We sell toys online, and I want a bullet train that turns itself into a robot for our autumn range. A child switches it on and it runs over a hard floor as a high-speed train, face hidden. It then stands up unaided as a robot with a head, arms and legs, drives on like that, and folds back. It needs lights and sound. When it hits something in either form it should be on its way again within 5 seconds. I'd like 0.15 to 0.3 m/s, and standing up in under 5 seconds on fresh batteries.

As a train it goes into our standard box insert, 225 x 90 x 85 mm. The robot has to be at least 200 mm tall. Keep it under 400 g with batteries. It runs on 4.5 V from three AA cells (IEC LR6, up to 14.5 x 50.5 mm). Most returns come from toys that arrive dead or that children force by hand. So it has to survive a boxed drop from 0.8 m and hold its pose with the power off. A 15 N push or pull at any point may make it give way but not break. The robot mustn't tip at less than 10 degrees of tilt. The battery door must need a tool and leave nothing loose to lose. It has to pass EN 71 and EN 62115 for ages three and up, with no way for fingers into the works.

We plan 100,000 a year. The factory is a plastic toy moulder. Its moulds open straight, with straight side slides but no unscrewing, and people assemble by hand with straight power drivers.

The designer's answer:

## What has to move, and against what

The toy has two jobs: drive and steer on a hard floor, and change shape. At the 400 g limit it weighs 3.9 N. The load cases are:

- lifting the front of the train
- swivelling the drive when the toy is blocked
- standing without tipping
- a 15 N hand on any part

Each motor must work from 4.5 V. I choose two size 130 brushed motors, each giving 0.7 mN·m at 6,900 rpm and 2.6 mN·m at stall.

## Which half stands up

| Choice | Kept | Rejected, and why |
|---|---|---|
| Rising part | The front half turns 100° on a hip; the rear stays on its wheels | The whole train on its tail: 3.9 N × 74 mm = 0.29 N·m, more than the lift gives, and the wheels leave the floor |
| Hip height | 50 mm | 20 mm: 20 + 88 + 38 + 42 = 188 mm, too short |
| Steering | One driven turret that swivels when blocked | Two driven wheels and bump switches: the robot can touch at chest, arm or base, and each place needs a switch and leads |
| Holding the pose | Worm | Spur gears alone: gravity can drive them back |
| Arms, nose, head | Linked to the lift | A motor each: 17 g apiece, and leads through the hip |

With the hip at 50 mm the robot is 223 mm tall. Cells and both motors stay in the rear body. I estimate the robot's centre of mass 38 mm behind the turret and 56 mm up. The rear wheels are 62 mm behind the turret. The nearest edge of support is at least 17 mm away, however the turret stands, so it tips at atan(17/56) = 17°.

## A drive that turns away by itself

The motor drives an upright spindle through 2.8 × 3 × 3.6 = 30.2 to 1. Two equal mitre gears turn the wheel axle inside the turret. Each tyre runs 7.5 mm from the spindle and has a radius of 9 mm. Because 7.5 is less than 9, a blocked turret swivels before its tyres spin. The motor stays outside, so no wire has to enter the turret.

The rear wheels run free on their own pins. The front axle floats 0.9 mm in slots, so it can't lift the tyres off a flat floor.

## One motor for the whole change of shape

A worm, a 24-tooth wheel, two spur stages and a sector on the foot of the spine give 24 × 3.2 × 4 × 4 = 1,229 to 1. Run backward, the motor folds the robot again.

| Axis | Needs | Has |
|---|---|---|
| Lift | 115 g (estimate) × 9.81 × 65 mm = 0.07 N·m | 0.7 mN·m × 1,229 × 0.2 = 0.17 N·m; I rate it at 0.15 |
| Turret, blocked, 63% of the weight on it | 0.63 × 3.9 N × 0.8 × 7.5 mm = 15 mN·m | 0.7 × 30.2 × 0.7 = 15 mN·m running, 55 at stall |

The worm's lead angle is 4.8°, so it locks while its friction is above about 0.08. With fresh grease it may fall below that, and then the drag of the other gears has to help. If the pose still sags, the worm must be thicker, which lowers its lead angle.

The rest follows the lift:

- **Nose.** A back link makes a four-bar with the spine, so the nose stays nearly level and becomes the chest.
- **Head.** Head and middle roof are one see-saw. A short rod turns it, and the roof drops behind the chest as the head rises. In the train the head lies face down inside the nose, so the face is hidden.
- **Arms.** A rod moves a slider 7.4 mm. Each side panel hangs on two parallel 24 mm links, so it moves out 15.7 mm without tilting. A toe on the lower link folds the gun as the arm shuts.

## When a child forces it

A spring-loaded clutch with 16 V teeth sits between worm and sector. It slips at about 0.22 N·m when greased and 0.35 when dry. A hand folding the robot at the head, 150 mm above the hip, therefore feels 1.5 to 2.3 N before it gives.

The arm rod pushes by the end of a slot, so squeezed arms close. An upward 15 N at the nose's tip puts 15 × 40 / 13.5 = 44 N on the back link, which buckles near 100 N.

A shut panel pulled outward puts up to 15 × 24 / 8.4 = 43 N on the arm rod, which buckles near 65 N; a greased clutch may slip first. Other directions have no give. A backward push at the top of the head meets the end stop with 15 × 173 / 8.3 = 313 N. A sideways push there puts 15 × 149 = 2,235 N·mm on the spine's neck, 5 × 8.2 mm. That makes 65 MPa, about where acetal yields, so the neck needs a larger section.

## Pieces and how they are made

At 100,000 a year every plastic piece earns a mould.

| Family | Material | Process | What it asks of the shape |
|---|---|---|---|
| Shells, arm links, lift case | ABS | Injection moulding | Mostly 1.5 mm walls, draft, 4° where larger mould faces shut on each other |
| Head and its disc, guns, roof patch | ABS, chromed | Injection moulding, coating | Bare seats and glued faces |
| Lenses | PC | Injection moulding | Prisms cut from outside |
| Spine, rods, slider, back link, drive case | Acetal | Injection moulding | Bores run on steel without bushes |
| Gears | Acetal and PA6 | Injection moulding | Gates kept off running faces |
| Turret | PA6 | Injection moulding | Open downward |
| Door strap | PA6 | Injection moulding | 0.8 mm thick where it bends |
| Wheels; tyres | PP; TPE | Injection moulding | Tyres stretched on |
| 30 pins and shafts | Steel C10C, nickelled | Cold heading | 2 mm, or 3 mm at hip, guns and rear wheels |
| Battery contacts | Steel DC01, nickelled | Stamping | Tags bent over in slots |
| Springs | Spring and stainless steel | Coiling | Located ends |

The spine is an I-beam 12 mm wide above the gearbox. The case encloses its sector except for a 5.5 mm slot, which the 5 mm blade nearly fills.

Motors, cells, speaker, switch, lamps, screws, the brass insert and the clutch's washer are bought. So are the board's components.

## Board and leads

The board hangs on the side of the lift gearbox. Its circuit and the plugs aren't in the model yet. It reads motor current through one shunt, ends a lift stroke when the current rises at the stop, and cuts a stalled drive. Only one motor runs at a time.

The five leads have five different plugs, so none can be swapped. The lamps' wires lie in open forks past the hip and up the spine, and need no threading.

## Assembly with straight drivers

1. Fit contacts, switch, speaker, door strap and wheels to the chassis, then the drive unit and the feet. Draw the strap out and clip it below the floor, or it can drop into the body when the toy is turned over.
2. Build the figure on its lift gearbox, off the chassis. A straight driver then reaches the nose's screws from below.
3. Screw the figure down, plug in the board and fit the rear shell with four screws from below.
4. Pin on the arms and fit the cells. Pin the drawn-out strap to the open door, take off its clip, then shut the door.

The owner opens only the battery door. Its M2.5 screw has a waist that hangs in the door's tapped hole. With hooks and screw alone the open door would lift off and could be lost, so a strap ties it to the chassis. While the door is shut, the strap stands upright beside the battery bay. Its foot and the hole for it are oblong, as round ones would let strap and pin turn. It slides out 27 mm before its head stops it, and the door turns aside on the strap's pin.

## Check against the brief

| Target | Verdict |
|---|---|
| Train within 225 × 90 × 85 mm | Met: 203 × 78 × 76 |
| Robot 200 mm or taller | Met: 223 mm |
| Under 400 g | Met: 340 g with cells |
| Three AA cells, 4.5 V | Met: bay 44.8 × 55 mm, largest cells 43.5 × 50.5 mm |
| 0.15 to 0.3 m/s | Met at 4.5 V: π × 18 mm × 228 / 60 = 0.21 m/s at rated load, and 0.29 at the motor's free speed; slower on tired cells |
| Stands up in 5 s, fresh cells | Met: 100° at 34 to 40°/s = 3 s at most; nearly 6 s on tired cells (estimate) |
| Away from an obstacle in 5 s | To be tested; the robot on a slippery floor is the slow case |
| No tipping below 10° | 17° by calculation; to be tested |
| Holds its pose unpowered | To be tested with fresh grease |
| 15 N anywhere | Open: end stop and sideways push are the weak spots. Enlarge the spine's neck and work out the stop's post, then test |
| No fingers in the works | Gears enclosed; gaps at hip, arms and nose to be tested |
| Boxed drop, EN 71, EN 62115 | To be tested |
| Door needs a tool, nothing loose | Tool: met, a screwdriver. Nothing loose: open until the strap's pin is tested; the screw stays in the door, and a strap ties the door to the chassis. 15 N on the strap's 0.8 × 3.6 mm makes 5 MPa, and PA6 bears about 40 (estimate); the grip of its pin is to be tested at 15 N |
| Lights and sound | Two lamps and one speaker are drawn; the circuit that runs them has still to be |
| 100,000 a year, straight moulds and drivers | Drivers: met by the assembly order. Moulds: not shown; partings and slides are to be worked out with the moulder, first for the worm, whose thread may catch in a split mould |

I accept one more limit. The turret clears the floor by only 2.6 mm, so the toy will catch on rugs.

design.py (build123d, millimetres) builds the pieces and their assembly, and ends with product, the parts list, where each made piece names the folder of its shop programs. Its other words: bodies: what moves as one, the first standing still; joins: how the copies of a body hold; joints: a tree, each at 0 in the pose drawn; stops: copies that meet at the end of a range; loops: pins that close a linkage; couples: gears, screws, belts and cables; followers: pushed along until they touch; rolls: how it runs on the floor; springs: their two ends; cables: drawn only; order: each copy with the way it comes from, and how far; show: about six seconds of the product at work; along: threaded on before the wire is fixed; yearly: how many are made in a year; spec: the ratings, loads, sizes and flows of such a product; drives: what moves each axis. Part 1 of 4:

FILE: design.py
"""Transforming bullet-train robot toy, standing as the robot.

Sizes are in the robot's own frame, where it faces -y and +x is its left. STAND turns it into the product's frame.
"""

import functools
import math

from build123d import *


# ---- Sizes common to all pieces
WALL = 1.5
SHUT_OFF = 4  # degrees that a face leans where the halves of a mould shut on each other
FILLET, ROOT = 0.7, 0.4  # inside corners between walls, and at the roots of ribs and bosses
PLAY = 0.2  # between faces that run on each other
PIN = 2
BORE = PIN + PLAY  # a pin runs in it
CLOSE = 0.1  # the play of the bores that guide the hip, the arms and the turret
GRIP = 0.03  # a pin is so much larger than its seat; its knurl stands 0.08 more, so that it passes a running bore, and is not drawn
TIGHT = PIN - GRIP
SHAFT_SEAT = PIN - 0.05  # on a smooth shaft
STOUT_PIN, HIP_HALF = 3, 5.3  # the pins of hip, guns and rear wheels
PIN_HEAD, STOUT_HEAD, PIN_HEAD_H = 3.8, 5.2, 0.8
PIN_GAP = 0.15  # under a pin's head; a blind seat stops the pin there
PINS = {"short": 7, "link": 10.5, "long": 35.5, "gun": 6.4, "wheel": 10, "gear": 23, "crown": 9.5, "hip": 16, "spindle": 18, "lay": 75.5, "turret": 22.6, "axle": 63.6}  # lengths
SCREW, PILOT, SCREW_HOLE, SCREW_BOSS, HEAD_ROOM = 2.3, 1.8, 2.6, 4.8, 5.0

# ---- Skin of the train; points are (y, z) in train form
TIP_Y, TAIL_Y, HALF_WIDTH, ROOF_Z = -126, 77, 38, 74  # as the train
HEM_Z, CHIN_Z, LEDGE_Z = 10, 14, 64  # the sides' lower edge, the nose's, and the seam under the roof
NOSE_HALF, NOSE_TAPER, NOSE_RISE = 35.6, 62, 115  # half width, and the lengths over which width and height grow
SEAM = 0.6
NOSE_SEAM = [(-76.5, 4), (-73, 40), (-54, 52), (-58, 62), (-69, 72)]
SIDE = [(36.6, HEM_Z), (HALF_WIDTH, 16), (37.3, 22), (35.6, 27), (35.4, 40), (35.2, 52), (35, 59), (34.3, 62.3), (31.4, LEDGE_Z)]  # (x, z): skirt, side, shoulder
SIDE_STATIONS = [(2, 0, 0), (-18, 0, 0), (-38, 0.3, 1), (-58, 1, 3.6), (-78, 1, 6.2)]  # y, how far the side has become the nose, how far the ledge has sunk
PANEL_WALLS = [1.5, 1.6, 2, 1.7, 1.3]  # at each station: thickest where the open panel hangs on its screws
DOOR_LONG, DOOR_Z = 9.5, (26.5, 58)
HATCH_HALF, HATCH_Y = 23.6, 20  # the rear shell's opening, which legs and spine swing through
LAMP_FRONT, LAMP_REAR = ((-104, 22.3), 5.1), ((-90.5, 29.5), 6.2)  # centre and radius of each lobe
PATCH = [(16, 31, 2), (16, 52, 2)]  # (x, y) corners of the roof patch
PATCH_PEGS = [(-9, 41.5), (9, 41.5)]
TOWERS, TOWER_Z = [(28.5, 18), (28, 65)], 51  # screw towers between chassis and rear shell

# ---- Main axes, (y, z)
HIP = (3, 50)
LIFT = 100  # the torso turns so far from train to robot
NOSE_PIVOT, NOSE_PITCH = (-86, 20), 4  # in train form; as a chest the nose points up by its pitch
NOSE_EYE = (-75.5, 36)  # where the back link holds the nose, in train form
HEAD_PIVOT, HEAD_TURN = (-65, 60), 97
SCREEN_SLOPE = 25
HEAD_CRANK = 9

# ---- Arms, (x, z) on the standing torso
SHOULDERS = [(23, 116), (17, 107)]  # pivots of the upper and the lower link
LINK, ARM_SHUT, ARM_OPEN = 24, 5, 48  # length, and angles from plumb
LINK_Y, LINK_WIDE = (-2, 4), 6
LEVER, LEVER_SHUT, LEVER_PIN, LEVER_WIDE = 10.5, 37, 3.2, 5  # the lower link's inner lever
TOE, TOE_HALF, TOE_SHUT = 11.6, 1.2, -22.5  # its toe, which folds the gun
LOST, SQUEEZE = 0.15, 1  # the slider's extra stroke, which the bores' play takes up, and its free way beyond
GUN_X, GUN_HALF, GUN_PIVOT, GUN_AIM = 28.4, 2.5, (-7, 80), 18  # arm shut, to fold clear of the wheels
GUN_HUB, GUN_HUB_HALF = 7, 2.1
GUN_TAIL, GUN_BALL, TOE_GAP = 6.1, 1.2, 0.4  # the aiming gun lies on a lug, clear of the toe
FOREARM_X, FOREARM_CUP_X = (31.2, 32.6), 24.8
FOREARM_SCREWS = [(12.5, 74), (11.5, 94)]  # (y, z)

# ---- Torso, standing
CHEST_Y, CHEST_R, RIM_Y = -9.5, 130, -3.3  # the front's crown, its radius, its rim
ELBOW_NOTCH, ELBOW_NOTCH_Z = 1.5, (76, 100)  # the rim is cut back where the elbows pass it
BACK_Y = (4.3, 5.8)
SPINE_HALF, SPINE_Y, SPINE_NECK = 2.5, 12, 73.5
SPINE_WIDE, FLANGE, SPINE_RIBS = 6, 1.6, (82, 97, 109)  # above the gearbox it is an I-beam of this half width
SPINE_SCREWS = [77, 113.5]
TORSO_SCREWS = [(18, 68), (16.5, 118)]
BUCKLE_Z, BREAST_PEGS = 104.5, [92, 114]
SLIDER_Y, SLIDER_EYE = (-2, 0.7), (-0.6, 83)
GUIDE_HALF, GUIDE_Z, GUIDE_POST = 1.3, (94, 108), 3.5  # two posts
ARM_SPRING_Y, NIB = -4.6, (1.05, 1.5, 1.45)  # the nibs in its ends: half width, height, half depth
ROD_X = (9.25, 11.45)  # arm rod and back link run so far to the right
BACK_LINK_WIDE, BACK_LINK_X = 6.4, 13.8  # the back link is a channel
HEAD_ROD_X = (-13.9, -11.7)

# ---- Nose floor and head; the head's sizes are upright about its hinge, the face to -y
CHEEK_X = (15.1, 17.5)
NOSE_FLOOR_Z = 7.5
NOSE_POSTS = [(0, -112, 21), (-28.4, -80.3, 28), (28.4, -80.3, 28)]  # (x, y, height)
LED_AT, NOSE_FORK = (12, -99, 25), (6, -94, 22.5)  # each lamp points out at its lens; a fork grips their wires
SCREEN_HALF, SCREEN_LONG, SCREEN_Z = 20.3, 20.6, 21.6  # half axes and middle of the windscreen
DISC_Y = (4.8, 6)
NECK_HALF, NECK_Y, NECK_Z = 9, -6, (-13, 8)
FACE_Z, FACE_HALF, FACE_HIGH = 23.5, 11.5, 13.4
COLLAR, COLLAR_Y = [(-5.2, 8.6, 1), (5.2, 8.6, 1), (8.2, 17), (-8.2, 17)], -1.5  # it flares from the neck up to the jaw
HEAD_SCREWS, ROOF_SCREWS, SCREEN_PEG_X = [18.5, 28], [(-3.2, -8), (3.2, -8)], 7

# ---- Chassis
FLOOR_Z, RIM_Z = (5, 6.5), 9.7
REAR_AXLE, REAR_WHEEL, FRONT_AXLE, FRONT_WHEEL = 42, 22, -60.5, 16
FRONT_WHEEL_X, REAR_WHEEL_X, WHEEL_WIDE, SPOKES, AXLE_FLOAT = 27.8, 29.3, 4, 8, 0.9
CELL_D, CELL_L, CELL_PITCH, CELL_Z = 14.3, 50.3, 14.7, 12.3  # IEC LR6 (AA) cells: 14.5 x 50.5 at the most
BAY_HALF, BAY_Y, BAY_Z = 22.4, (3, 58), (19.7, 21)
CONTACT, TAG, TAG_Z, TAG_BEND = 0.4, 3.4, 20.5, 0.15
DOOR_TABS, DOOR_SLIDE, DOOR_SCREW, FEET_SCREW = 17.5, 1.5, (0, 63.4), (13, -65.4)
DOOR_THREAD, DOOR_SEAT, DOOR_CUP, WAIST, INSERT = 2.5, (5.9, 7.3), 7.6, (1.9, 6), (3.5, 4)  # M2.5; the floor under the captive screw's head; its waist and its insert: across, long
STRAP_AT, STRAP_Z, STRAP_EAR = (-27.3, 57.3), (5.1, 38), (2.8, 3.9)  # the door's strap: its axis and its ends; the underside of the door's ear, and the floor there under the pin's head
TURRET_Y, TURRET_R, WELL_R, DECK_Z = -20, 15.2, 16.3, BAY_Z[1]  # the turret leads, and the rear wheels trail it
SPEAKER_AT, SPEAKER_Z, SWITCH_AT = (0, -53), 10.6, (-19, -39)
HEM_STOPS = [(32.9, -49), (34.4, -6)]  # (x, y): they keep the shut panels off the wheels
DRIVE_POSTS, DRIVE_PEG = [(10.2, -1), (11.9, 66.3)], (7.5, 48)
LIFT_POSTS, LIFT_FOOT_Z, FOOT_SPIGOT = [(18, 36.5), (18, 65)], 42.3, 4.4

# ---- Gearing
MODULE, PINION, SHIFT, BACKLASH = 0.5, 10, 0.4, 0.05  # pinions are shifted out and wheels in; each tooth is thinned by the backlash
MESH_IN = 0.1  # spur gears stand so much closer than their pitch circles ask, as the play of their bores parts them
LAY_GEAR, MOTOR_CROWN, SPINDLE_GEAR, PINION_L, GEAR_WIDE, LAY_HUB = 28, 30, 36, 3.6, 2.4, 0.25
GATE_ROOM = 0.6  # each gear is gated on a face that has so much room for the vestige; its thrust hub on that side belongs to the case
MITRE_MODULE, MITRE, MITRE_R, MITRE_Z = 0.7, 12, 4.4, (2.4, 5.4)  # toe and back, from where the axes cross
DRIVE_WHEEL, DRIVE_WHEEL_X, DRIVE_WHEEL_WIDE, TYRE = 18, 5.5, 4, 1.5  # at 1 to 1 a tyre's lever, 7.5, is less than its radius, so a blocked turret always swivels
MOTOR_SHAFT, DRIVE_MOTOR_Y, LAY_Z, DRIVE_WALL = 9, 61.5, 23.6, 1.3
TURRET_Z, TURRET_HUB, TURRET_SCREW, AXLE_RIB = (4, 19.6), (14.5, 20.5), 10, (9.6, 11.3)
SECTOR_MODULE, SECTOR = 0.8, 40
CLUTCH_GEAR, STEP_GEAR, WORM_WHEEL, WORM_D, WORM_L = 40, 32, 24, 6, 8
CLUTCH_WAY, STEP_WAY, WORM_WHEEL_WAY = -8.5, 75, 21  # directions from one axis to the next
DOGS, DOG_R, DOG_HIGH, DOG_TIP = 16, (3, 5.6), 0.55, 0.1  # a ring of V teeth, flanks at 36 degrees, with no land between them
CLUTCH_FACE, CLUTCH_FLANGE, CLUTCH_END, SPRING_SEAT = -3.9, 0.9, 3, -5.6
WORM_WHEEL_HALF, STEP_WHEEL_X = 1.25, (4.1, 6.6)
CUP_D, CUP_X, CUP_SPIGOT, WASHER = 9.4, (11, 12.3), 8.2, (9, 4.3, 0.8)  # the spring lies in a cup of the right half, on an ISO 7089 M4 washer
CASE_X, LIFT_MOTOR_Y = (7.65, 9), 43
PIN_SLIP, SEAT_STRAIGHT = 0.15, 7  # the gear pins' play in the left half, and the longest bore without draft
DRUM_R, DRUM_FRONT, SLOT_HALF = (17.2, 18.6), 12.3, SPINE_HALF + 0.25  # the case shuts the sector in, but for a slot that no finger enters
ROOF_REST = 72.3  # in the train the roof's tail lies on the lift case, whatever play its rod has
STOP_R, STOP_D, SECTOR_END = 8.3, 5, 236  # a screwed post ties the hip's cheeks and ends both strokes; the sector's end face
BOARD_X, BOARD_AT, BOARD_SIZE, BOARD_HOLES = 14.5, (46.3, 58), (41, 23), [(-11.5, -8), (17.5, 4)]
# Each lead has a plug of its own kind, so that none can be swapped: JST PH 3, JST PH 2, PicoBlade 2, JST EH 2 and JST ZH 2
SOCKETS = {"supply": (-3.7, -7.5, 4), "drive": (4.3, -7.5, 2), "speaker": (10.7, -8, 1.25), "lift": (10.9, 8.7, 2.5), "lamps": (-11, 8.5, 1.5)}  # middle, and the span of the two leads
PLUG_BACK = 9.7  # the tallest mated plug ends so far from the board's underside
WIRE, FORK = 0.8, 0.9  # 28 AWG stranded, and the open slots that it is laid in
BAY_FORK, HIP_FORK, SPINE_WIRE_Y = (20.6, 11), (7, 50), 10


# ---- Places that follow from the sizes
def polar(centre, radius, angle):
    return (centre[0] + radius * math.cos(math.radians(angle)), centre[1] + radius * math.sin(math.radians(angle)))


def swung(point, about, angle, to=None):
    """A (y, z) point turned front-up about a pivot, which then moves to another place."""
    way = math.degrees(math.atan2(point[1] - about[1], point[0] - about[0]))
    return polar(to or about, math.dist(point, about), way - angle)


def bearing_of(a, b):
    return math.degrees(math.atan2(b[1] - a[1], b[0] - a[0]))


def pivot_for(a, b, near):
    """The pivot, close to near, of a link whose other end must reach both a and b."""
    way = [(q - p) / math.dist(a, b) for p, q in zip(a, b)]
    off = sum((n - (p + q) / 2) * w for n, p, q, w in zip(near, a, b, way))
    return tuple(n - off * w for n, w in zip(near, way))


def hinged(about, angle, to=None):
    """The placing that does to a piece what swung() does to a point."""
    return Pos(0, *(to or about)) * Rot(-angle, 0, 0) * Pos(0, -about[0], -about[1])


def meshing(teeth, turn, way, other):
    """The turn of a gear of other teeth that lies in the direction way from this one."""
    return way + 180 - (0.5 - (way - turn) * teeth / 360) * 360 / other


NOSE_PIVOT_UP = swung(NOSE_PIVOT, HIP, LIFT)
NOSE_EYE_UP = swung(NOSE_EYE, NOSE_PIVOT, NOSE_PITCH, NOSE_PIVOT_UP)
HEAD_PIVOT_UP = swung(HEAD_PIVOT, NOSE_PIVOT, NOSE_PITCH, NOSE_PIVOT_UP)
LINK_PIVOT = pivot_for(NOSE_EYE, NOSE_EYE_UP, (13.5, 66))
LINK_TURN = (bearing_of(LINK_PIVOT, NOSE_EYE) - bearing_of(LINK_PIVOT, NOSE_EYE_UP)) % 360
CRANK_DOWN = polar(HEAD_PIVOT, HEAD_CRANK, SCREEN_SLOPE)
CRANK_UP = swung(CRANK_DOWN, HEAD_PIVOT, HEAD_TURN, HEAD_PIVOT_UP)
HEAD_ROD_EYE = pivot_for(swung(CRANK_DOWN, LINK_PIVOT, LINK_TURN), CRANK_UP, (7, 151))

ELBOWS = [polar(s, LINK, ARM_SHUT - 90) for s in SHOULDERS]
ELBOWS_OPEN = [polar(s, LINK, ARM_OPEN - 90) for s in SHOULDERS]
ARM_OUT, ARM_UP = (b - a for a, b in zip(ELBOWS[0], ELBOWS_OPEN[0]))
ARM_SWING = ARM_OPEN - ARM_SHUT
LEVER_END = polar(SHOULDERS[1], LEVER, 180 - LEVER_SHUT)
LEVER_END_OPEN = polar(SHOULDERS[1], LEVER, 180 - LEVER_SHUT + ARM_SWING)
STROKE = LEVER_END[1] - LEVER_END_OPEN[1]
ROD_PIVOT = pivot_for(SLIDER_EYE, swung((SLIDER_EYE[0], SLIDER_EYE[1] + STROKE + LOST), HIP, -LIFT), (4, 42.5))
SLOT_Z = (GUIDE_Z[0] - STROKE - SQUEEZE, GUIDE_Z[1])  # the slider's slot, with the arms open
TOE_OPEN = math.radians(TOE_SHUT + ARM_SWING)
TAIL_UP = ELBOWS[1][1] + (GUN_X - ELBOWS[1][0]) * math.tan(TOE_OPEN) - (TOE_HALF + GUN_BALL) / math.cos(TOE_OPEN) - TOE_GAP - GUN_PIVOT[1]
GUN_BALL_AT = (math.sqrt(GUN_TAIL**2 - TAIL_UP**2), TAIL_UP)

CLUTCH_AT = polar(HIP, SECTOR_MODULE * (SECTOR + PINION) / 2 - MESH_IN, CLUTCH_WAY)
STEP_AT = polar(CLUTCH_AT, MODULE * (CLUTCH_GEAR + PINION) / 2 - MESH_IN, STEP_WAY)
WORM_WHEEL_AT = polar(STEP_AT, MODULE * (STEP_GEAR + PINION) / 2 - MESH_IN, WORM_WHEEL_WAY)
GEAR_PINS = (CLUTCH_AT, STEP_AT, WORM_WHEEL_AT)
LIFT_AXIS_Z = WORM_WHEEL_AT[1] - (MODULE * WORM_WHEEL + WORM_D) / 2
CLUTCH_TURN = meshing(SECTOR, CLUTCH_WAY, CLUTCH_WAY, PINION)
STEP_TURN = meshing(CLUTCH_GEAR, CLUTCH_TURN, STEP_WAY, PINION)
WORM_WHEEL_TURN = meshing(STEP_GEAR, STEP_TURN, WORM_WHEEL_WAY, PINION)
WORM_TURN = (WORM_WHEEL_TURN + 90) * WORM_WHEEL % 360
STOP_HALF = math.degrees(math.asin(STOP_D / 2 / STOP_R))
STOP_AT = polar(HIP, STOP_R, SECTOR_END - STOP_HALF)
CASE_SCREWS = [(17.5, 68), (46.5, 68), (38.4, 46.6), STOP_AT]
SPINDLE_AT = (0, TURRET_Y)
CROWN_AT = (0, TURRET_Y + MODULE * (SPINDLE_GEAR + PINION) / 2 - MESH_IN)
PINION_R = MODULE * PINION / 2
DRIVE_AXIS_Z = LAY_Z + MODULE * (LAY_GEAR + PINION) / 2 - MESH_IN
LAY_START = CROWN_AT[1] + MODULE * MOTOR_CROWN / 2 - PINION_L / 2
LAY_GEAR_Y = DRIVE_MOTOR_Y + MOTOR_SHAFT - GEAR_WIDE - 0.1

NOSE_UP = hinged(NOSE_PIVOT, NOSE_PITCH, NOSE_PIVOT_UP)
HEAD_DOWN = Pos(0, *HEAD_PIVOT) * Rot(90 + SCREEN_SLOPE, 0, 0)
HEAD_UP = hinged(HEAD_PIVOT, HEAD_TURN, HEAD_PIVOT_UP) * HEAD_DOWN


# ---- Features. Across an axis, points are (y, z) for "x", (x, z) for "y" and (x, y) for "z"
def spot(axis, point, at):
    u, v = point[:2]
    return Vector({"x": (at, u, v), "y": (u, at, v), "z": (u, v, at)}[axis])


def outline(axis, points, at, grow=0.0, least=0.0):
    """A closed sketch through corners (u, v) or (u, v, radius), offset outward by grow. Its outer corners have the least radius or more."""
    flat = [Vector(p[0], p[1]) for p in points]
    sense = math.copysign(1, sum(a.cross(b).Z for a, b in zip(flat, flat[1:] + flat[:1])))
    corners = []
    for k, p in enumerate(flat):
        come, go = (p - flat[k - 1]).normalized(), (flat[(k + 1) % len(flat)] - p).normalized()
        bend = math.atan2(come.cross(go).Z, come.dot(go))
        out = Vector((come + go).Y, -(come + go).X).normalized() * sense
        p += out * (grow / math.cos(bend / 2))
        convex = math.copysign(1, bend * sense)
        radius = max(max(points[k][2] + grow * convex, 0.15) if len(points[k]) > 2 else 0, least * convex)
        if not radius:
            corners.append([p])
            continue
        lead = radius * math.tan(abs(bend) / 2)
        corners.append([p - come * lead, p - out * (convex * radius * (1 / math.cos(bend / 2) - 1)), p + go * lead])
    corners = [[spot(axis, (p.X, p.Y), at) for p in c] for c in corners]
    edges = []
    for this, after in zip(corners, corners[1:] + corners[:1]):
        if len(this) == 3:
            edges.append(Edge.make_three_point_arc(*this))
        if (after[0] - this[-1]).length > 1e-5:
            edges.append(Edge.make_line(this[-1], after[0]))
    return Wire(edges)


def pad(axis, points, start, end, draft=0.7, grow=0.0, least=0.0):
    """An extruded sketch that narrows from start to end by its draft."""
    way = spot(axis, (0, 0), end - start)
    solid = Solid.extrude(Face(outline(axis, points, start, grow, least)), way)
    if not draft:
        return solid
    sides = [f for f in solid.faces() if abs(f.normal_at().dot(way.normalized())) < 0.5]
    return solid.draft(sides, Plane(spot(axis, (0, 0), start), z_dir=way), draft)


def slab(axis, points, low, high, draft=0.7):
    """A pad that is drafted both ways from its middle."""
    return pad(axis, points, (low + high) / 2, low, draft).fuse(pad(axis, points, (low + high) / 2, high, draft))


def boss(axis, centre, d, start, end, draft=0.7):
    """A round pad, d across at its start."""
    plane, long = Plane(spot(axis, centre, start), z_dir=spot(axis, (0, 0), end - start)), abs(end - start)
    return Solid.make_cone(d / 2, d / 2 - long * math.tan(math.radians(draft)), long, plane) if draft else Solid.make_cylinder(d / 2, long, plane)


def rounded(tool, way, radius=FILLET):
    """A cutter with a fillet round the floor that it leaves, which lies furthest along way."""
    floor = max(tool.faces(), key=lambda face: face.center().dot(Vector(way)))
    return tool.fillet(radius, floor.edges())


def pocket(axis, points, start, end, draft=0.7, grow=0.0, radius=FILLET):
    """A pad to cut with, whose floor and corners are rounded."""
    least = radius + 0.1 + abs(end - start) * math.tan(math.radians(draft))
    return rounded(pad(axis, points, start, end, draft, grow, least), spot(axis, (0, 0), end - start), radius)


def rooted(solid, floor, radius=FILLET):
    """A wall, rib or boss with a fillet where it stands out of the solid floor."""
    joined = solid.fuse(floor).solid()
    roots = [edge for face in joined.faces() for wire in face.inner_wires() for edge in wire.edges() if floor.is_inside(edge @ 0.5, 1e-3)]
    return joined.fillet(radius, roots).cut(floor).fuse(solid)


def sheet(axis, face, back):
    """A floor without bounds."""
    return pad(axis, rect(-150, 150, -150, 150), face, back, 0)


def hole(axis, centre, d, start, end):
    return boss(axis, centre, d, start, end, 0)


def led_in(axis, centre, d, start, end, lead=0.3):
    """A hole with a lead-in chamfer at its start."""
    way = math.copysign(lead, end - start)
    return turned(axis, centre, [(0, start), (d / 2 + lead, start), (d / 2, start + way), (d / 2, end), (0, end)])


def seat(axis, centre, d, mouth, head, kind):
    """The blind seat of a pin whose head is to stand at a given place."""
    return led_in(axis, centre, d - GRIP, mouth, head + math.copysign(PINS[kind], mouth - head))


def cup(axis, centre, start, end, play=CLOSE):
    """A rim that locates a screw boss."""
    inside = (SCREW_BOSS + play) / 2
    return turned(axis, centre, [(inside, start), (SCREW_BOSS / 2 + 1.15, start), (SCREW_BOSS / 2 + 1.1, end), (inside + 0.25, end), (inside + 0.03, (start + end) / 2)])


def pilot(axis, centre, start, end):
    """A drafted hole for a self-tapping screw, with a lead-in."""
    way, mouth = math.copysign(0.3, end - start), PILOT / 2 + 0.05
    return turned(axis, centre, [(0, start), (mouth + 0.3, start), (mouth, start + way), (mouth - 0.0105 * abs(end - start - way), end), (0, end)])


def turned(axis, centre, profile):
    """A revolved sketch of (radius, place along the axis)."""
    wire = Wire.make_polygon([spot(axis, (centre[0] + r, centre[1]), at) for r, at in profile])
    return Solid.revolve(Face(wire), 360, Axis(spot(axis, centre, 0), spot(axis, (0, 0), 1)))


def lofted(axis, sections, ruled=False):
    return Solid.make_loft([outline(axis, points, at) for points, at in sections], ruled)


def rect(u0, u1, v0, v1, radius=0):
    return [(u, v, radius) if radius else (u, v) for u, v in ((u0, v0), (u1, v0), (u1, v1), (u0, v1))]


def both(points):
    """The whole of an outline that is given for u >= 0."""
    return [*points, *((-p[0], *p[1:]) for p in points[::-1] if p[0])]


def strip(path, wide):
    """The outline of a bar with round ends along a path."""
    half, flat, sides = wide / 2, [Vector(*p) for p in path], ([], [])
    for k, p in enumerate(flat):
        ways = [(b - a).normalized() for a, b in zip(flat, flat[1:])][max(k - 1, 0):k + 1]
        come, go = ways[0], ways[-1]
        across = Vector(-(come + go).Y, (come + go).X).normalized() * (half / math.sqrt((1 + come.dot(go)) / 2))
        p += go * (half * ((k == len(flat) - 1) - (k == 0)))
        for side, sign in zip(sides, (1, -1)):
            radius = half if len(ways) == 1 else 3 * half if come.cross(go).Z * sign < 0 else half
            side.append((p.X + sign * across.X, p.Y + sign * across.Y, radius))
    return sides[0] + sides[1][::-1]


def pair(*solids):
    """The solids and their mirror images on the other side."""
    return [*solids, *(s.mirror(Plane.YZ) for s in solids)]


def cut(*tools):
    add(list(tools), mode=Mode.SUBTRACT)


def involute(module, teeth, shift, angle):
    """The edges of one tooth about the given direction, from root to root, and the corners where it starts and ends."""
    pitch, pressure = module * teeth / 2, math.radians(20)
    base, root, tip = pitch * math.cos(pressure), pitch + module * (shift - 1.25), pitch + module * (shift + 1 - 0.1 * (shift > 0))
    low = max(base, root)
    radii = (low, low + 0.4 * (tip - low), tip)
    left, right = ([Vector(*polar((0, 0), r, angle + s * math.degrees(half_tooth(module, teeth, shift, r)))) for r in radii] for s in (-1, 1))
    edges = [Edge.make_three_point_arc(*left), Edge.make_line(left[2], right[2]), Edge.make_three_point_arc(*right[::-1])]
    first, last = left[0] * (root / low), right[0] * (root / low)
    if low > root:
        edges = [Edge.make_line(first, left[0]), *edges, Edge.make_line(right[0], last)]
    return edges, first, last


def half_tooth(module, teeth, shift, radius):
    """Half the angle that a 20 degree involute tooth covers at a radius."""
    pressure = math.radians(20)
    there = math.acos(min(module * teeth / 2 * math.cos(pressure) / radius, 1))
    return (math.pi / 2 + 2 * shift * math.tan(pressure) - BACKLASH / module) / teeth + math.tan(pressure) - pressure - math.tan(there) + there


def gear(teeth, shift, module=MODULE):
    """The sketch of a spur gear with a tooth on +x."""
    each = [involute(module, teeth, shift, 360 * k / teeth) for k in range(teeth)]
    return Face(Wire([e for this, after in zip(each, each[1:] + each[:1]) for e in (*this[0], Edge.make_line(this[2], after[1]))]))


def crown_teeth(teeth):
    """Face teeth, one of them on +x, for a pinion whose axis lies PINION_R above z = 0. At each radius the section is the rack that rolls with it."""
    middle, sections = MODULE * teeth / 2, []
    for radius in (middle - 0.25, middle + 0.3, middle + 0.85):
        rolling = PINION_R * radius / middle
        slope = math.tan(math.acos(PINION_R * math.cos(math.radians(20)) / rolling))
        half = rolling * (math.pi / PINION - half_tooth(MODULE, PINION, SHIFT, rolling)) - BACKLASH
        flank = [(half + (PINION_R - z - rolling) * slope, z) for z in (0.25, -0.6)]
        sections.append((both([*flank, (flank[1][0], -1)]), radius))
    tooth = lofted("x", sections, ruled=True)
    return [tooth.rotate(Axis.Z, 360 * k / teeth) for k in range(teeth)]


# ---- Skin
def nose_half(y, inset=0.0, tip=0.0):
    """Half the nose's width in plan, inset at its sides and at its tip."""
    share = min((y - TIP_Y - tip) / (NOSE_TAPER - tip), 1)
    return (NOSE_HALF - inset) * math.sqrt(1 - (1 - share) ** 2.3)


def nose_arch(y, inset=0.0, foot=CHIN_Z):
    """The skin's height over its foot, and how full its section is: 2 is an ellipse."""
    rise, share = min((y - TIP_Y - inset) / (NOSE_RISE - inset), 1), min((y - TIP_Y) / 100, 1)
    return (ROOF_Z - foot - inset) * (1 - (1 - rise) ** 2.05) ** 0.64, 2.1 + 3.1 * share**2 * (3 - 2 * share)


def skin_half(y, z):
    high, full = nose_arch(y)
    up = max(z - CHIN_Z, 0) / high
    return nose_half(y) * (1 - up**full) ** (1 / full) * (1 - 0.03 * up) - max(CHIN_Z - z, 0) * 0.25


@functools.cache
def skin(inset=0.0, foot=CHIN_Z, end=-48):
    """Nose and roof as one smooth body: round at the tip, nearly square behind."""
    arches, steps = [], 20
    for k in range(steps + 1):
        run = 0.12 + (end - TIP_Y - inset - 0.12) * (k / steps) ** 2
        y = TIP_Y + inset + run
        half, (high, full) = nose_half(y, inset, inset), nose_arch(y, inset, foot)
        points = []
        for turn in (math.pi * j / 20 for j in range(21)):
            c, s = math.cos(turn), math.sin(turn)
            reach = (abs(c) ** full + abs(s) ** full) ** (-1 / full)
            points.append(Vector(half * c * reach * (1 - 0.03 * s * reach), y, foot + high * s * reach))
        arches.append(Wire([Edge.make_spline(points, parameters=list(range(21))), Edge.make_line(points[-1], points[0])]))
    return Solid.make_loft(arches)


def oval(half, long, middle, y):
    return Wire.make_ellipse(long, half, Plane((0, y, middle), x_dir=(0, 0, 1), z_dir=(0, 1, 0)))


def ovals(rows, middle=SCREEN_Z, ruled=False):
    """A body along y through ellipses: rows of (half width, half length, y)."""
    return Solid.make_loft([oval(half, long, middle, y) for half, long, y in rows], ruled)


def behind_nose(grow=0.0):
    """All that lies behind the nose's seam."""
    return pad("x", [*NOSE_SEAM, (-70, 90), (40, 90), (40, 4)], -50, 50, 0, grow)


def lamp(grow, start, end):
    """The two lobes of a headlamp and the waist between them, along x."""
    (a, ra), (b, rb), waist = LAMP_FRONT, LAMP_REAR, 11
    apart, way = math.dist(a, b), bearing_of(a, b)
    lean = math.degrees(math.acos(((ra + waist) ** 2 + apart**2 - (rb + waist) ** 2) / (2 * (ra + waist) * apart)))
    left, right = (polar(a, ra + waist, way + s * lean) for s in (1, -1))
    on_a, on_b = ([polar(c, r + grow, bearing_of(c, w)) for w in (left, right)] for c, r in (LAMP_FRONT, LAMP_REAR))
    arcs = [(on_a[1], polar(a, ra + grow, way + 180), on_a[0]), (on_a[0], polar(left, waist - grow, way - 90), on_b[0]),
            (on_b[0], polar(b, rb + grow, way), on_b[1]), (on_b[1], polar(right, waist - grow, way + 90), on_a[1])]
    return Solid.extrude(Face(Wire([Edge.make_three_point_arc(*(spot("x", p, start) for p in arc)) for arc in arcs])), (end - start, 0, 0))


SCREEN_HOLE, THROAT = ((0, -85.8), 34.6), 13.8  # the head sinks through the hole; the roof's tongue lies in the throat


def canopy_room(grow):
    """The hollow under the windscreen's seat."""
    return ovals([(SCREEN_HALF + wide + grow, SCREEN_LONG + wide + grow, DISC_Y[0] - down + grow) for wide, down in ((5, 11), (2.4, 5.4), (-0.6, 2))])


def nose_shell():
    """The nose without its lamp holes."""
    seat = DISC_Y[0] - PLAY
    with BuildPart() as nose:
        add(skin())
        add(HEAD_DOWN * ovals([(SCREEN_HALF + 8.5, SCREEN_LONG + 9, seat - 11), (SCREEN_HALF + 4.6, SCREEN_LONG + 5, seat - 4), (SCREEN_HALF + 1, SCREEN_LONG + 1, seat)]))  # canopy
        cut(HEAD_DOWN * ovals([(SCREEN_HALF + 0.5, SCREEN_LONG + 0.5, seat), (SCREEN_HALF + 5, SCREEN_LONG + 5, seat + 6)], ruled=True))
        cut(skin(WALL + 0.1, CHIN_Z - 1, -46).cut(*(boss("z", p, SCREW_BOSS, p[2], 60, -0.6) for p in NOSE_POSTS)))
        cut(HEAD_DOWN * canopy_room(0))
        cut(behind_nose())
        cut(boss("z", *SCREEN_HOLE, 40, 75, -1), pad("z", rect(-THROAT, THROAT, -80, -50), 55, 80, -0.6))
        cut(*(pilot("z", p, p[2], p[2] + (16 if p[0] else 13)) for p in NOSE_POSTS))
    return nose.part


def make_nose():
    with BuildPart() as nose:
        add(nose_shell())
        cut(*pair(lamp(0, 15, 40)))
    return nose.part


def make_left_lens():
    with BuildPart() as lens:
        add(skin(-0.5, CHIN_Z - 1, -70) & lamp(-0.1, 15, 40))
        add(skin(WALL + 0.15, CHIN_Z - 1, -46) & lamp(1.3, 15, 40))  # flange, glued inside the nose
        cut(skin(WALL + 1.4, CHIN_Z - 1, -68))
        (front, _), (rear, _) = LAMP_FRONT, LAMP_REAR
        face = skin(-0.2, CHIN_Z - 1, -69)
        rings = [turned("x", rear, [(r, 25), (r + 0.6, 25), (r + 0.6, 40), (r, 40)]) for r in (2.2, 4.4)]
        way = bearing_of(front, rear)
        prisms = [polar(polar(front, 2 * i, way), 2 * j, way + 90) for i in range(-1, 5) for j in (-1, 0, 1) if i < 4 or not j]
        prisms += [polar(polar(front, 2 * i - 1, way), j, way + 90) for i in range(-1, 5) for j in (-3, -1, 1, 3) if abs(j) == 1 or i in (0, 1)]
        cut(*Compound(rings + [pad("x", [polar(p, 0.72, way + 90 * k) for k in range(4)], 20, 40, 0) for p in prisms]).cut(face).solids())
    return lens.part


def make_right_lens():
    return mirror(make_left_lens(), Plane.YZ)


def chin(rows, end):
    """The nose's underside through rows of (z, inset at the sides, inset at the tip)."""
    plans = []
    for z, inset, tip in rows:
        half = [(nose_half(y := TIP_Y + tip + (end - TIP_Y - tip) * (k / 10) ** 2, inset, tip), y, z) for k in range(11)]
        points = [(-x, y, z) for x, y, z in half[:0:-1]] + half
        plans.append(Wire([Edge.make_spline(points, parameters=list(range(21))), Edge.make_line(points[-1], points[0])]))
    return Solid.make_loft(plans)


CHEEK = [(-93, NOSE_FLOOR_Z + 1), (-90, 24, 8), (-84, 38, 8), (-66.6, 62.8, 2.6), (-60.6, 62.8, 2.6), (-72.4, 33.5, 6), (-75, 28), (-76, NOSE_FLOOR_Z + 1)]


def cheek_plate(points):
    return pad("x", points, CHEEK_X[0] - 1, CHEEK_X[1] + 1, 0) & pad("z", rect(*CHEEK_X, -100, -55), NOSE_FLOOR_Z + 1, 70, 0.55)


def tower(centre, foot, top, shut):
    """A hollow post that takes a screw from below: its body, and its bore with the screw's hole. The shell's boss slides along y into half a cup, which stands on the side shut."""
    rise = (top - foot) * math.tan(math.radians(0.6))
    wide, (x, y) = HEAD_ROOM / 2 + 1.2, centre
    rim = cup("z", centre, top, top + 1.1) & pad("z", rect(x - 5, x + 5, y, y + 5 * shut), top, top + 2, 0)
    return (turned("z", centre, [(0, foot + 1), (wide + rise, foot + 1), (wide, top), (0, top)]).fuse(rim),
            turned("z", centre, [(0, foot - 1), (HEAD_ROOM / 2 + rise, foot - 1), (HEAD_ROOM / 2, top - WALL), (SCREW_HOLE / 2, top - WALL), (SCREW_HOLE / 2, top + 1), (0, top + 1)]))


def cheek_holes(reach):
    """The holes in the cheeks, and the side of each. The long pins are pressed into the left one up to their heads, and slip into the right."""
    holes = [(hole("x", NOSE_EYE, BORE, -14, -reach), -1)]
    for p in (NOSE_PIVOT, HEAD_PIVOT):
        mouth = CHEEK_X[1] - 0.75
        holes += [(turned("x", p, [(0, 14), (TIGHT / 2, 14), (TIGHT / 2, mouth), (TIGHT / 2 + 0.25, mouth + 0.25), (TIGHT / 2 + 0.25, reach), (0, reach)]), 1), (hole("x", p, PIN + 0.05, -14, -reach), -1)]
    return holes


def make_nose_floor():
    inside = NOSE_FLOOR_Z + WALL
    with BuildPart() as floor:
        add(chin([(NOSE_FLOOR_Z, 3.6, 8.5), (10.3, 1.2, 3), (CHIN_Z, 0, 0)], -70))
        cut(chin([(inside, 4.3, 9), (11.4, 2.6, 4.6), (CHIN_Z + 0.5, 1.4, 1.5)], -68))
        cut(behind_nose(), pad("z", rect(-12, 12, -85, -70, 2), 5, 12, 0))  # the breastplate swings through the notch
        cheek = cheek_plate(CHEEK)
        towers = [tower(p[:2], NOSE_FLOOR_Z, p[2], 1) for p in NOSE_POSTS]
        x, y, z = LED_AT
        add([*pair(cheek, pad("z", rect(x + 1, x + 2.2, y - 3.2, y + 3.2), z + 1.5, inside - 0.5, -0.6)), *(body for body, _ in towers)])
        cut(*(bore for _, bore in towers), *pair(pad("x", strip([(y, z), (y, z + 4)], 3.1), x, x + 3, 0)))  # each lamp lies in a fork
        x, y, z = NOSE_FORK
        add(pad("z", rect(x - 1.9, x + 1.9, y - 0.7, y + 0.7), z + 2, inside - 0.5, -0.6))
        cut(pad("z", rect(x - FORK / 2, x + FORK / 2, y - 2, y + 2), z - 1, z + 3, 0))
        cut(*(tool for tool, _ in cheek_holes(19)))
    return floor.part


def side_sections(outer, reach=0.0):
    """The side panel's wall from a depth under its face: square behind, flowing into the nose ahead. With reach, all that lies inside that depth."""
    sections = []
    for (y, share, sunk), inner in zip(SIDE_STATIONS, PANEL_WALLS):
        line = []
        for x, z in SIDE:
            low = z - sunk * max(z - 40, 0) / (LEDGE_Z - 40)
            line.append(Vector(x + (skin_half(max(y, -64 if z > 40 else -74), low) + 0.15 - x) * (1 if z == LEDGE_Z else share), y, low))
        ways = [(line[min(k + 1, len(line) - 1)] - line[max(k - 1, 0)]).normalized() for k in range(len(line))]
        ways[0] = Vector(0, 0, 1)
        face, back = ([p + Vector(-w.Z, 0, w.X) * depth for p, w in zip(line, ways)] for depth in (outer, inner))
        if reach:
            face[-1] = (face[-1] + line[-1] * 9) / 10
        edges = [Edge.make_spline(face[:4]), Edge.make_spline(face[3:])]
        if reach:
            corners = [face[-1], face[-1] + Vector(0, 0, reach), Vector(-reach, y, LEDGE_Z + reach), Vector(-reach, y, -reach), face[0] - Vector(0, 0, HEM_Z + reach), face[0]]
            edges += [Edge.make_line(a, b) for a, b in zip(corners, corners[1:])]
        else:
            edges += [Edge.make_line(face[-1], back[-1]), Edge.make_spline(back[:2:-1]), Edge.make_spline(back[3::-1]), Edge.make_line(back[0], face[0])]
        sections.append(Wire(edges))
    return Solid.make_loft(sections)


def door(y):
    """A raised door from y backward, and its window."""
    return pad("x", rect(y, y + DOOR_LONG, *DOOR_Z, 0.5), 34.6, 36, 3), pad("x", strip([(y + DOOR_LONG / 2, 44.5), (y + DOOR_LONG / 2, 53.5)], 4), 36.5, 35.6, 3)


def skirt_rib(y):
    return pad("y", [(36.4, 11.8), (38.1, 12.4, 1), (38.7, 17, 8), (37.6, 23.2, 1), (36.2, 23.8), (37.2, 17)], y - 1.1, y + 1.1, 0)


def make_left_panel():
    screws = [swung(p, HIP, -LIFT) for p in FOREARM_SCREWS]
    with BuildPart() as panel:
        add(side_sections(0))
        add(pad("x", [(-75, 4), *NOSE_SEAM[1:], (-SEAM + 0.5, 75), (-SEAM + 0.5, 4)], 20, 45, 0, -SEAM), mode=Mode.INTERSECT)
        leaf, window = door(-SEAM - 0.6 - DOOR_LONG)
        add([leaf, skirt_rib(-29), skirt_rib(-33.5)])
        add([boss("x", p, SCREW_BOSS, FOREARM_CUP_X + 1.4, 36, -0.6) & side_sections(WALL / 2, 9) for p in screws])
        cut(window, *(pilot("x", p, FOREARM_CUP_X + 1.4, 33.2) for p in screws))
    return panel.part


def make_right_panel():
    return mirror(make_left_panel(), Plane.YZ)


def roof_skin(inset):
    return HEAD_DOWN.inverse() * skin(inset, CHIN_Z - (inset > 0), HATCH_Y + 4 + inset)


def make_roof():
    """The middle roof, about the head's hinge, whose axes are those of its mould."""
    upright = HEAD_DOWN.inverse()
    end = (upright * Pos(0, HATCH_Y - 2 * SEAM, ROOF_Z - 1)).position.Z
    ledge = [(y, LEDGE_Z - sunk + SEAM / 2) for y, _, sunk in SIDE_STATIONS]
    with BuildPart() as roof:
        add(roof_skin(0))
        plates = [both([(0, -49), (12, -55, 1), (14, -32.5, 1)]), both([(14, -31, 1), (14, -6, 1)])]
        add([roof_skin(-0.5) & (upright * pad("z", p, 62, 80, 0)) for p in plates])
        cut(roof_skin(WALL).cut(*(boss("y", p, SCREW_BOSS - 0.2, NECK_Y + WALL, 8, -0.6) for p in ROOF_SCREWS)))
        keep = (behind_nose(-2 * SEAM) & pad("x", [(40, ledge[0][1]), *ledge[1:], (-78, 90), (40, 90)], -50, 50, 0)).fuse(pad("z", rect(SEAM - THROAT, THROAT - SEAM, -76, -45), 52, 80, 0))
        add(upright * keep, mode=Mode.INTERSECT)
        cut(*pair(pad("y", [(21, -5), (27, -9.4), (40, -9.4), (40, 5), (21, 5)], -20, 10, 0)))  # these corners swing past the nose's seam
        cut(*(upright * s for s in pair(pad("z", rect(HATCH_HALF - SEAM, 50, -SEAM, 50), 50, 80, 0))))
        cut(pad("y", rect(-50, 50, end - 30, end), -50, 20, 0), pad("y", both([(NECK_HALF + 0.3, -1.3), (NECK_HALF + 0.3, 2.4), (THROAT, 5.3), (THROAT, 20)]), -20, 20, 0))
        cut(*(pilot("y", p, NECK_Y + WALL, 2.8) for p in ROOF_SCREWS))
    return roof.part


def tail_plan(half, y, radius, front=-6):
    return both([(half, front), (half, y, radius)])


REAR_WALL = [(TAIL_Y, HEM_Z), (TAIL_Y - 0.3, 16), (TAIL_Y - 1.1, 22), (74.6, 27), (74.2, 59), (73.8, 62.3), (72.6, LEDGE_Z)]  # y, z
REAR_ROOF = [(31.2, 72.3, 4, LEDGE_Z - 0.6), (29, 70.6, 5, 68.2), (25, 67, 7, 71.5), (18, 61, 8, 73.4), (9, 53, 6, ROOF_Z)]  # half width, end, corner, z


def rear_room(depth):
    """The room in the rear shell, depth under its face."""
    walls = lofted("z", [(tail_plan(half - depth, y - depth, 4.5 - depth, -8), z) for half, y, z in ((36.6, TAIL_Y - 0.8, HEM_Z - 2), (35.6, 74.7, 27), (35, 74.2, 60), (33.2 + depth / 2, 73.3, LEDGE_Z - depth))], ruled=True)
    return rounded(walls, (0, 0, 1)).fuse(lofted("z", [(tail_plan(half - depth * lean, y - depth * lean, radius - 1, -8), z - depth * math.sqrt(1 - lean**2) - (lean > 0.85) * 1) for (half, y, radius, z), lean in zip(REAR_ROOF, (0.95, 0.8, 0.5, 0.2, 0.1))]))


@functools.cache
def rear_roof(rise=0.0):
    return lofted("z", [(tail_plan(half, y, radius), z + rise) for half, y, radius, z in REAR_ROOF])


HATCH = both([(HATCH_HALF + 0.7, -9), (HATCH_HALF + 0.7, HATCH_Y + 0.7, 1)])


def make_rear_shell():
    arch = (REAR_AXLE - 2, 13)
    with BuildPart() as shell:
        add(lofted("z", [(tail_plan(x, y, x - 31.1), z) for (x, z), (y, _) in zip(SIDE[:4], REAR_WALL)]))  # skirt
        add(lofted("z", [(tail_plan(x + (z == LEDGE_Z) * 0.4, y, 4.5 - (z == LEDGE_Z) * 0.5), z) for (x, z), (y, _) in zip([SIDE[3], *SIDE[6:]], REAR_WALL[3:])], ruled=True))
        add(rear_roof())
        leaf, window = door(57)
        fender = turned("x", arch, [(0, 35), (19.5, 35), (18.5, 37.4), (16, 38.3), (0, 38.3)]) & pad("x", rect(10, 70, HEM_Z + 0.4, 40), 30, 40, 0)
        add(pair(leaf, fender, *(skirt_rib(y) for y in (8.5, 12.7, 16.9, 61.5)), pad("x", rect(9.5, 14.5, 24.5, 35.5, 1), 34.8, 36.6, 25), pad("x", rect(15.4, 22.5, 22, 29.5, 1), 35.2, 37.2, 15)))
        add(pair(turned("x", (arch[0], 17), [(0, 38), (6, 38), (5.3, 38.8), (4.3, 38.8), (3.9, 38.45), (2.2, 38.45), (1.8, 38.9), (0, 38.9)]),  # axle box
                 *(pad("x", strip([polar((arch[0], 17), r, 90 + 60 * k) for r in (1.9, 4.3)], 0.8), 38.2, 38.72, 0) for k in range(6)),  # its spokes
                 pad("x", rect(arch[0] - 2, arch[0] + 2, HEM_Z + 0.6, 12), 38, 38.7, 5),
                 *(pad("x", rect(y, y + 1.2, 11, 16), 38, 38.8, 5) for y in (26, 28.5, 31))))
        cut(*pair(window), pad("z", both([(0, -0.3), (32.4, 0.1), (41, 8.7), (41, -9)]), HEM_Z - 1, 80, -0.55))  # the front has draft for the side slides, and its corners are bevelled, for the panels to pass
        cheeks = pair(pad("z", [(20, -9), (45, -9), (45, 15.5), (31.6, 2.1, WALL), (20, 2.1)], 80, 0, 0.55, 0.2))
        room = rear_room(WALL).cut(*cheeks).solid()
        bevels = room.faces().filter_by(GeomType.PLANE).filter_by(lambda face: 0.6 < abs(face.normal_at().X) < 0.8 and face.center().Y < 10)
        room = room.fillet(WALL, [edge for face in bevels for edge in face.edges() if edge.length > 10 and edge.geom_type != GeomType.LINE])
        cut(room.cut(*pair(*(boss("z", p, SCREW_BOSS, TOWER_Z, 74, -0.6) for p in TOWERS))))
        cut(pad("z", HATCH, HEM_Z - 1, 78, 0.6))
        cut(*pair(*(pilot("z", p, TOWER_Z, TOWER_Z + 14) for p in TOWERS)), *(hole("z", p, 3.1, 70, 78) for p in PATCH_PEGS))
    return shell.part


def make_roof_patch():
    with BuildPart() as patch:
        add(rear_roof(1.1) & pad("z", both(PATCH), 70, 80, 0))
        add(rear_roof(1.7) & pad("z", both(PATCH), 70, 80, 0, -2.2))  # its raised field
        cut(rear_roof(0.03))
        cut(*(pad("z", rect(-11, 11, y, y + 1), 70, 80, 0).cut(rear_roof(1.2)) for y in (35, 38, 44, 47)))
        add([boss("z", p, 3, ROOF_Z + 0.5, ROOF_Z - 1.8) for p in PATCH_PEGS])
    return patch.part


def dome(inset):
    rows = [(1, 0), (0.86, 1.3), (0.62, 2.6), (0.33, 3.4), (0.08, 3.6)]
    return ovals([((SCREEN_HALF - 0.2 - 0.5 * inset) * f, (SCREEN_LONG - 0.2 - 0.5 * inset) * f, DISC_Y[1] + 1 - inset + h) for f, h in rows])


def make_windscreen():
    with BuildPart() as screen:
        add([dome(0), ovals([(SCREEN_HALF - 0.1, SCREEN_LONG - 0.1, DISC_Y[1]), (SCREEN_HALF - 0.2, SCREEN_LONG - 0.2, DISC_Y[1] + 1)], ruled=True)])
        add(pad("y", rect(-NECK_HALF, NECK_HALF, -1, 5.5, 0.6), DISC_Y[1], DISC_Y[1] + 1.2, 10))
        cut(dome(WALL))
        add(pair(boss("y", (SCREEN_PEG_X, SCREEN_Z), 1.7, DISC_Y[1] + 3.2, DISC_Y[0], 1)))  # these place it on the disc
    return screen.part


NECK = both([(NECK_HALF, NECK_Z[0], 1), (NECK_HALF, NECK_Z[1], 1)])


def neck_room():
    """The neck is hollow, and stepped down where the roof lies on it."""
    return [pad("x", [(2, -1), (2, -HEAD_CRANK), (1.3, NECK_Z[0] - 1), (1.3, -30), (8, -30), (8, -1)], -35, 35, 0),
            pad("y", both([(6.1, NECK_Z[0] + 1.4, 0.5), (6.1, -5.5), (7.5, -4, 0.5), (7.5, 3.6, 0.5)]), DISC_Y[1] + 0.1, NECK_Y + WALL, 0.6),
            pad("y", rect(-6.5, 6.5, 4.9, 6.8), DISC_Y[1] + 0.1, -1, 0.6)]


def crank_seat():
    return seat("x", (0, -HEAD_CRANK), PIN, -ROD_X[1], HEAD_ROD_X[0] - PIN_GAP, "short")

def make_head_disc():
    with BuildPart() as disc:
        add(ovals([(SCREEN_HALF, SCREEN_LONG, DISC_Y[1]), (SCREEN_HALF - 0.15, SCREEN_LONG - 0.15, DISC_Y[0])], ruled=True))
        add(turned("y", (0, SCREEN_Z), [(15.2, DISC_Y[0]), (15.6, DISC_Y[0] - 0.6), (16.2, DISC_Y[0] - 0.6), (16.6, DISC_Y[0])]))  # bead
        groove = [ovals([(SCREEN_HALF - inset, SCREEN_LONG - inset, y) for y in (DISC_Y[0] - 1, DISC_Y[0] + 0.25)], ruled=True) for inset in (1.3, 2.1)]
        cut(groove[0].cut(groove[1]))  # it sets the rim off
        add(pad("y", NECK, DISC_Y[1], NECK_Y, 0.6))
        add(pad("y", rect(-ROD_X[1], -6, -HEAD_CRANK - 2.8, -HEAD_CRANK + 2.8, 0.5), 2, NECK_Y + 0.5, 0.6))  # crank
        add(pair(boss("x", (0, 0), 5, NECK_HALF - 1, CHEEK_X[0] + 0.3)))
        cut(*neck_room(), pad("x", [(NECK_Y - 1, 3), (NECK_Y + 3.5, 9), (NECK_Y - 1, 9)], -10, 10, 0))
        cut(hole("x", (0, 0), BORE, -17, 17), crank_seat(), *pair(hole("y", (SCREEN_PEG_X, SCREEN_Z), 1.75, 4, 7)))
        cut(*(hole("y", p, SCREW_HOLE, NECK_Y - 1, 0) for p in ROOF_SCREWS), *(hole("y", (0, z), SCREW_HOLE, 0, 8) for z in HEAD_SCREWS))
    return disc.part


@functools.cache
def skull(grow):
    rows = [(1, DISC_Y[0] + (grow != 0) * 0.5), (0.985, 0), (0.92, -4), (0.77, -7.5), (0.54, -10), (0.28, -11.3), (0.07, -11.6)]
    return ovals([((FACE_HALF + grow) * f, (FACE_HIGH + grow) * f, y - grow * (1 - f * f) ** 0.5) for f, y in rows], FACE_Z)


def collar_room(grow=0.0):
    return pad("y", both([(4.2, 9.9), (5.9, 14.6)]), DISC_Y[0] + 0.3, COLLAR_Y + 1.3 - grow, 3, grow)


def bead_room():
    return turned("y", (0, SCREEN_Z), [(14.6, DISC_Y[0] + 0.1), (15.2, DISC_Y[0] - 0.7), (19, DISC_Y[0] - 0.7), (19, DISC_Y[0] + 0.1)])


def make_head():
    def relief(points, high, draft=3):
        return skull(high) & pad("y", [(p[0], p[1] + FACE_Z, *p[2:]) for p in points], DISC_Y[0], -15, draft / 4)

    def sunk(points, floor):
        return pad("y", [(x, z + FACE_Z) for x, z in points], 0, -15, 0, -1).cut(skull(floor))

    cheek, mouth = [(3.9, -6.4), (6.2, -4.6), (9, -5.2), (8.4, -8.6), (5.2, -9.8)], both([(1.9, -6.4), (3.9, -9.2), (2.4, -12)])
    with BuildPart() as head:
        add(skull(0))
        add(relief(both([(0, 0.3), (3.2, 4), (3.4, 16)]), 1.4))  # crest
        add(pair(relief([(4.8, 5), (8.6, 4.4), (9, 14), (5, 15)], 0.8)))  # helmet ridges
        add(pair(relief([(1.6, 0.6), (3.9, 3.4), (9.2, 3), (9.6, 1.2)], 1.1)))  # brows
        add(pair(relief(cheek, 1.2)))
        add(relief(mouth, 1.7))
        add(relief(both([(1, -0.6), (2.5, -4.2), (1.4, -5.6)]), 1))  # nose
        add(pair(relief([(9.4, 3.6), (9.6, 10), (13, 10), (13, 3.6)], 0.5)))  # temples
        cut(*pair(sunk(cheek, 0.8)), sunk(mouth, 1.3))  # vents
        add(pad("y", COLLAR, DISC_Y[0], COLLAR_Y, 3))
        add(pair(boss("y", (5, FACE_Z - 1.7), 5.7, -8, -11.4, 3)))
        cut(*pair(boss("y", (5, FACE_Z - 1.7), 3.5, -11.5, -10.6, 10)))
        add(pair(Solid.make_sphere(1.5, Plane((5, -10.2, FACE_Z - 1.7)))))  # eyes
        add(pad("y", both([(0, FACE_Z + 1.8), (2.3, FACE_Z + 5.6), (0, FACE_Z + 8.8)]), -10.5, -13.3, 17))  # jewel
        add(pair(turned("x", (-0.4, FACE_Z - 3), [(0, 9), (4.7, 9), (4.4, 12.4), (3.2, 12.9), (2.8, 12.3), (1.8, 12.3), (1.4, 13.2), (0, 13.2)])))  # ears
        cut(skull(-WALL + 0.2).cut(*(boss("y", (0, z), SCREW_BOSS - 0.2, DISC_Y[0], -13, -0.6) for z in HEAD_SCREWS)))
        cut(bead_room(), collar_room())
        cut(*(pilot("y", (0, z), DISC_Y[0], -8.5) for z in HEAD_SCREWS))
    return head.part


# ---- Torso and arms, standing, with the arms shut
def crown(rise, z0=20, z1=135):
    """All that lies behind the torso's curved front, raised by rise."""
    a, b, c = (Vector(*polar((0, CHEST_Y + CHEST_R), CHEST_R + rise, turn), z0) for turn in (-105, -90, -75))
    corners = [c, Vector(c.X, 12, z0), Vector(a.X, 12, z0), a]
    return Solid.extrude(Face(Wire([Edge.make_three_point_arc(a, b, c), *(Edge.make_line(p, q) for p, q in zip(corners, corners[1:]))])), (0, 0, z1 - z0))


def embossed(points, rise):
    """A raised field on the torso's front."""
    return pad("y", points, CHEST_Y + max(abs(p[0]) for p in points) ** 2 / (2 * CHEST_R) + 0.6, CHEST_Y - rise, 0).cut(crown(-0.6)) & crown(rise)


LEG_X, CROTCH_Z, LEG_Y, ANKLE_Z = (13, 22.6), 57.5, 2, 29
FIGURE = both([(LEG_X[0], CROTCH_Z), (LEG_X[0], ANKLE_Z), (LEG_X[1], ANKLE_Z), (LEG_X[1], 62), (22.2, 76, 20), (21.6, 87, 8), (25.2, 97, 8), (25.3, 106, 3), (23, 113), (26, 122), (9.3, 122), (8.8, 126, 2)])


def torso_room():
    """What is open behind the torso's front: its hollow, the step of its rim, and the notches for the elbows."""
    hollow = rounded((pad("y", FIGURE, LEG_Y + 1, CHEST_Y - 1, 1, -WALL + 0.1, FILLET + 0.35) & crown(-WALL)).solid(), (0, -1, 0))
    crotch = pad("x", [(CHEST_Y + 1, CROTCH_Z), (RIM_Y, CROTCH_Z - 1), (RIM_Y, 50), (LEG_Y + 1, 49), (LEG_Y + 1, 64), (CHEST_Y + 1, 64)], -LEG_X[0] - 0.3, LEG_X[0] + 0.3, 0) & crown(-WALL)  # its steps lean, as the mould shuts on them
    low, high = ELBOW_NOTCH_Z
    notch = [(RIM_Y, high + 2), (RIM_Y - ELBOW_NOTCH, high), (RIM_Y - ELBOW_NOTCH, low), (RIM_Y, low - 2)]
    return [hollow, pad("x", [(RIM_Y, 62), (LEG_Y + 1, 58), (LEG_Y + 1, 140), (RIM_Y, 140), *notch], -40, 40, 0), crotch]


def make_torso_front():
    with BuildPart() as front:
        add(pad("y", FIGURE, LEG_Y, CHEST_Y - 1, 1) & crown(0))
        add(pair(embossed([*((13.6 + 8.3 * k / 6, 50 + 1.5 * (k % 2)) for k in range(7)), (21.9, 66), (16, 73.5), (11, 67), (11.4, 58.5), (13.6, 58.5)], 1.5),  # knee pads, serrated below
                 embossed([(17.6, 74), (21, 70), (20.9, 86), (19.3, 89), (17.4, 84)], 1),  # thigh plates
                 embossed([(2.2, 76), (7.5, 92), (10.6, 96), (10.8, 86), (5.4, 73.5), (3.4, 66), (2.2, 66)], 0.7),  # groin
                 embossed([(10.8, 108.5), (21.6, 109.5), (21.4, 113.2), (23.6, 120.6), (10.8, 120.6)], 0.5),  # chest plates
                 *(embossed(rect(x, x + 1.3, 90, 98 + (x - 13) / 4), 0.5) for x in (13, 16, 19)),
                 *(embossed([(6, z), (10.4, z + 4.5), (10.4, z + 5.8), (6, z + 1.3)], 0.4) for z in (65, 68.2)),
                 embossed(rect(14.6, 21, 31, 47, 1), 0.6)))  # shins
        add(embossed(rect(-1.7, 1.7, 59, 65, 0.8), 0.9))
        cut(*pair(*(pad("y", [(14.2, z + 3.6), (21.2, z), (21.2, z + 0.7), (14.2, z + 4.3)], -12, 0, 0).cut(crown(1.1)) for z in (53, 60))))
        cut(*pair(*(boss("y", (17, z), 1.6, -10, -8.5, 0) for z in (112, 117.5)), boss("y", (17.8, 37), 3, -10, -8.4, 0)))
        cut(*torso_room())
        add(pair(*(boss("y", p, SCREW_BOSS, BACK_Y[0], CHEST_Y, -0.6) & crown(-0.7) for p in TORSO_SCREWS)))
        add(pair(rooted(pad("y", rect(2.7, 3.9, 86, 112), CHEST_Y + 1, SLIDER_Y[0] - PLAY), crown(0, 10, 140).cut(crown(-WALL, 5, 145)), ROOT)))  # these keep the slider on its guide and its spring straight
        cut(*pair(*(pilot("y", p, BACK_Y[0], CHEST_Y + 3.2) for p in TORSO_SCREWS)), *(hole("y", (0, z), 2.6, -11, -7) for z in BREAST_PEGS))
    return front.part
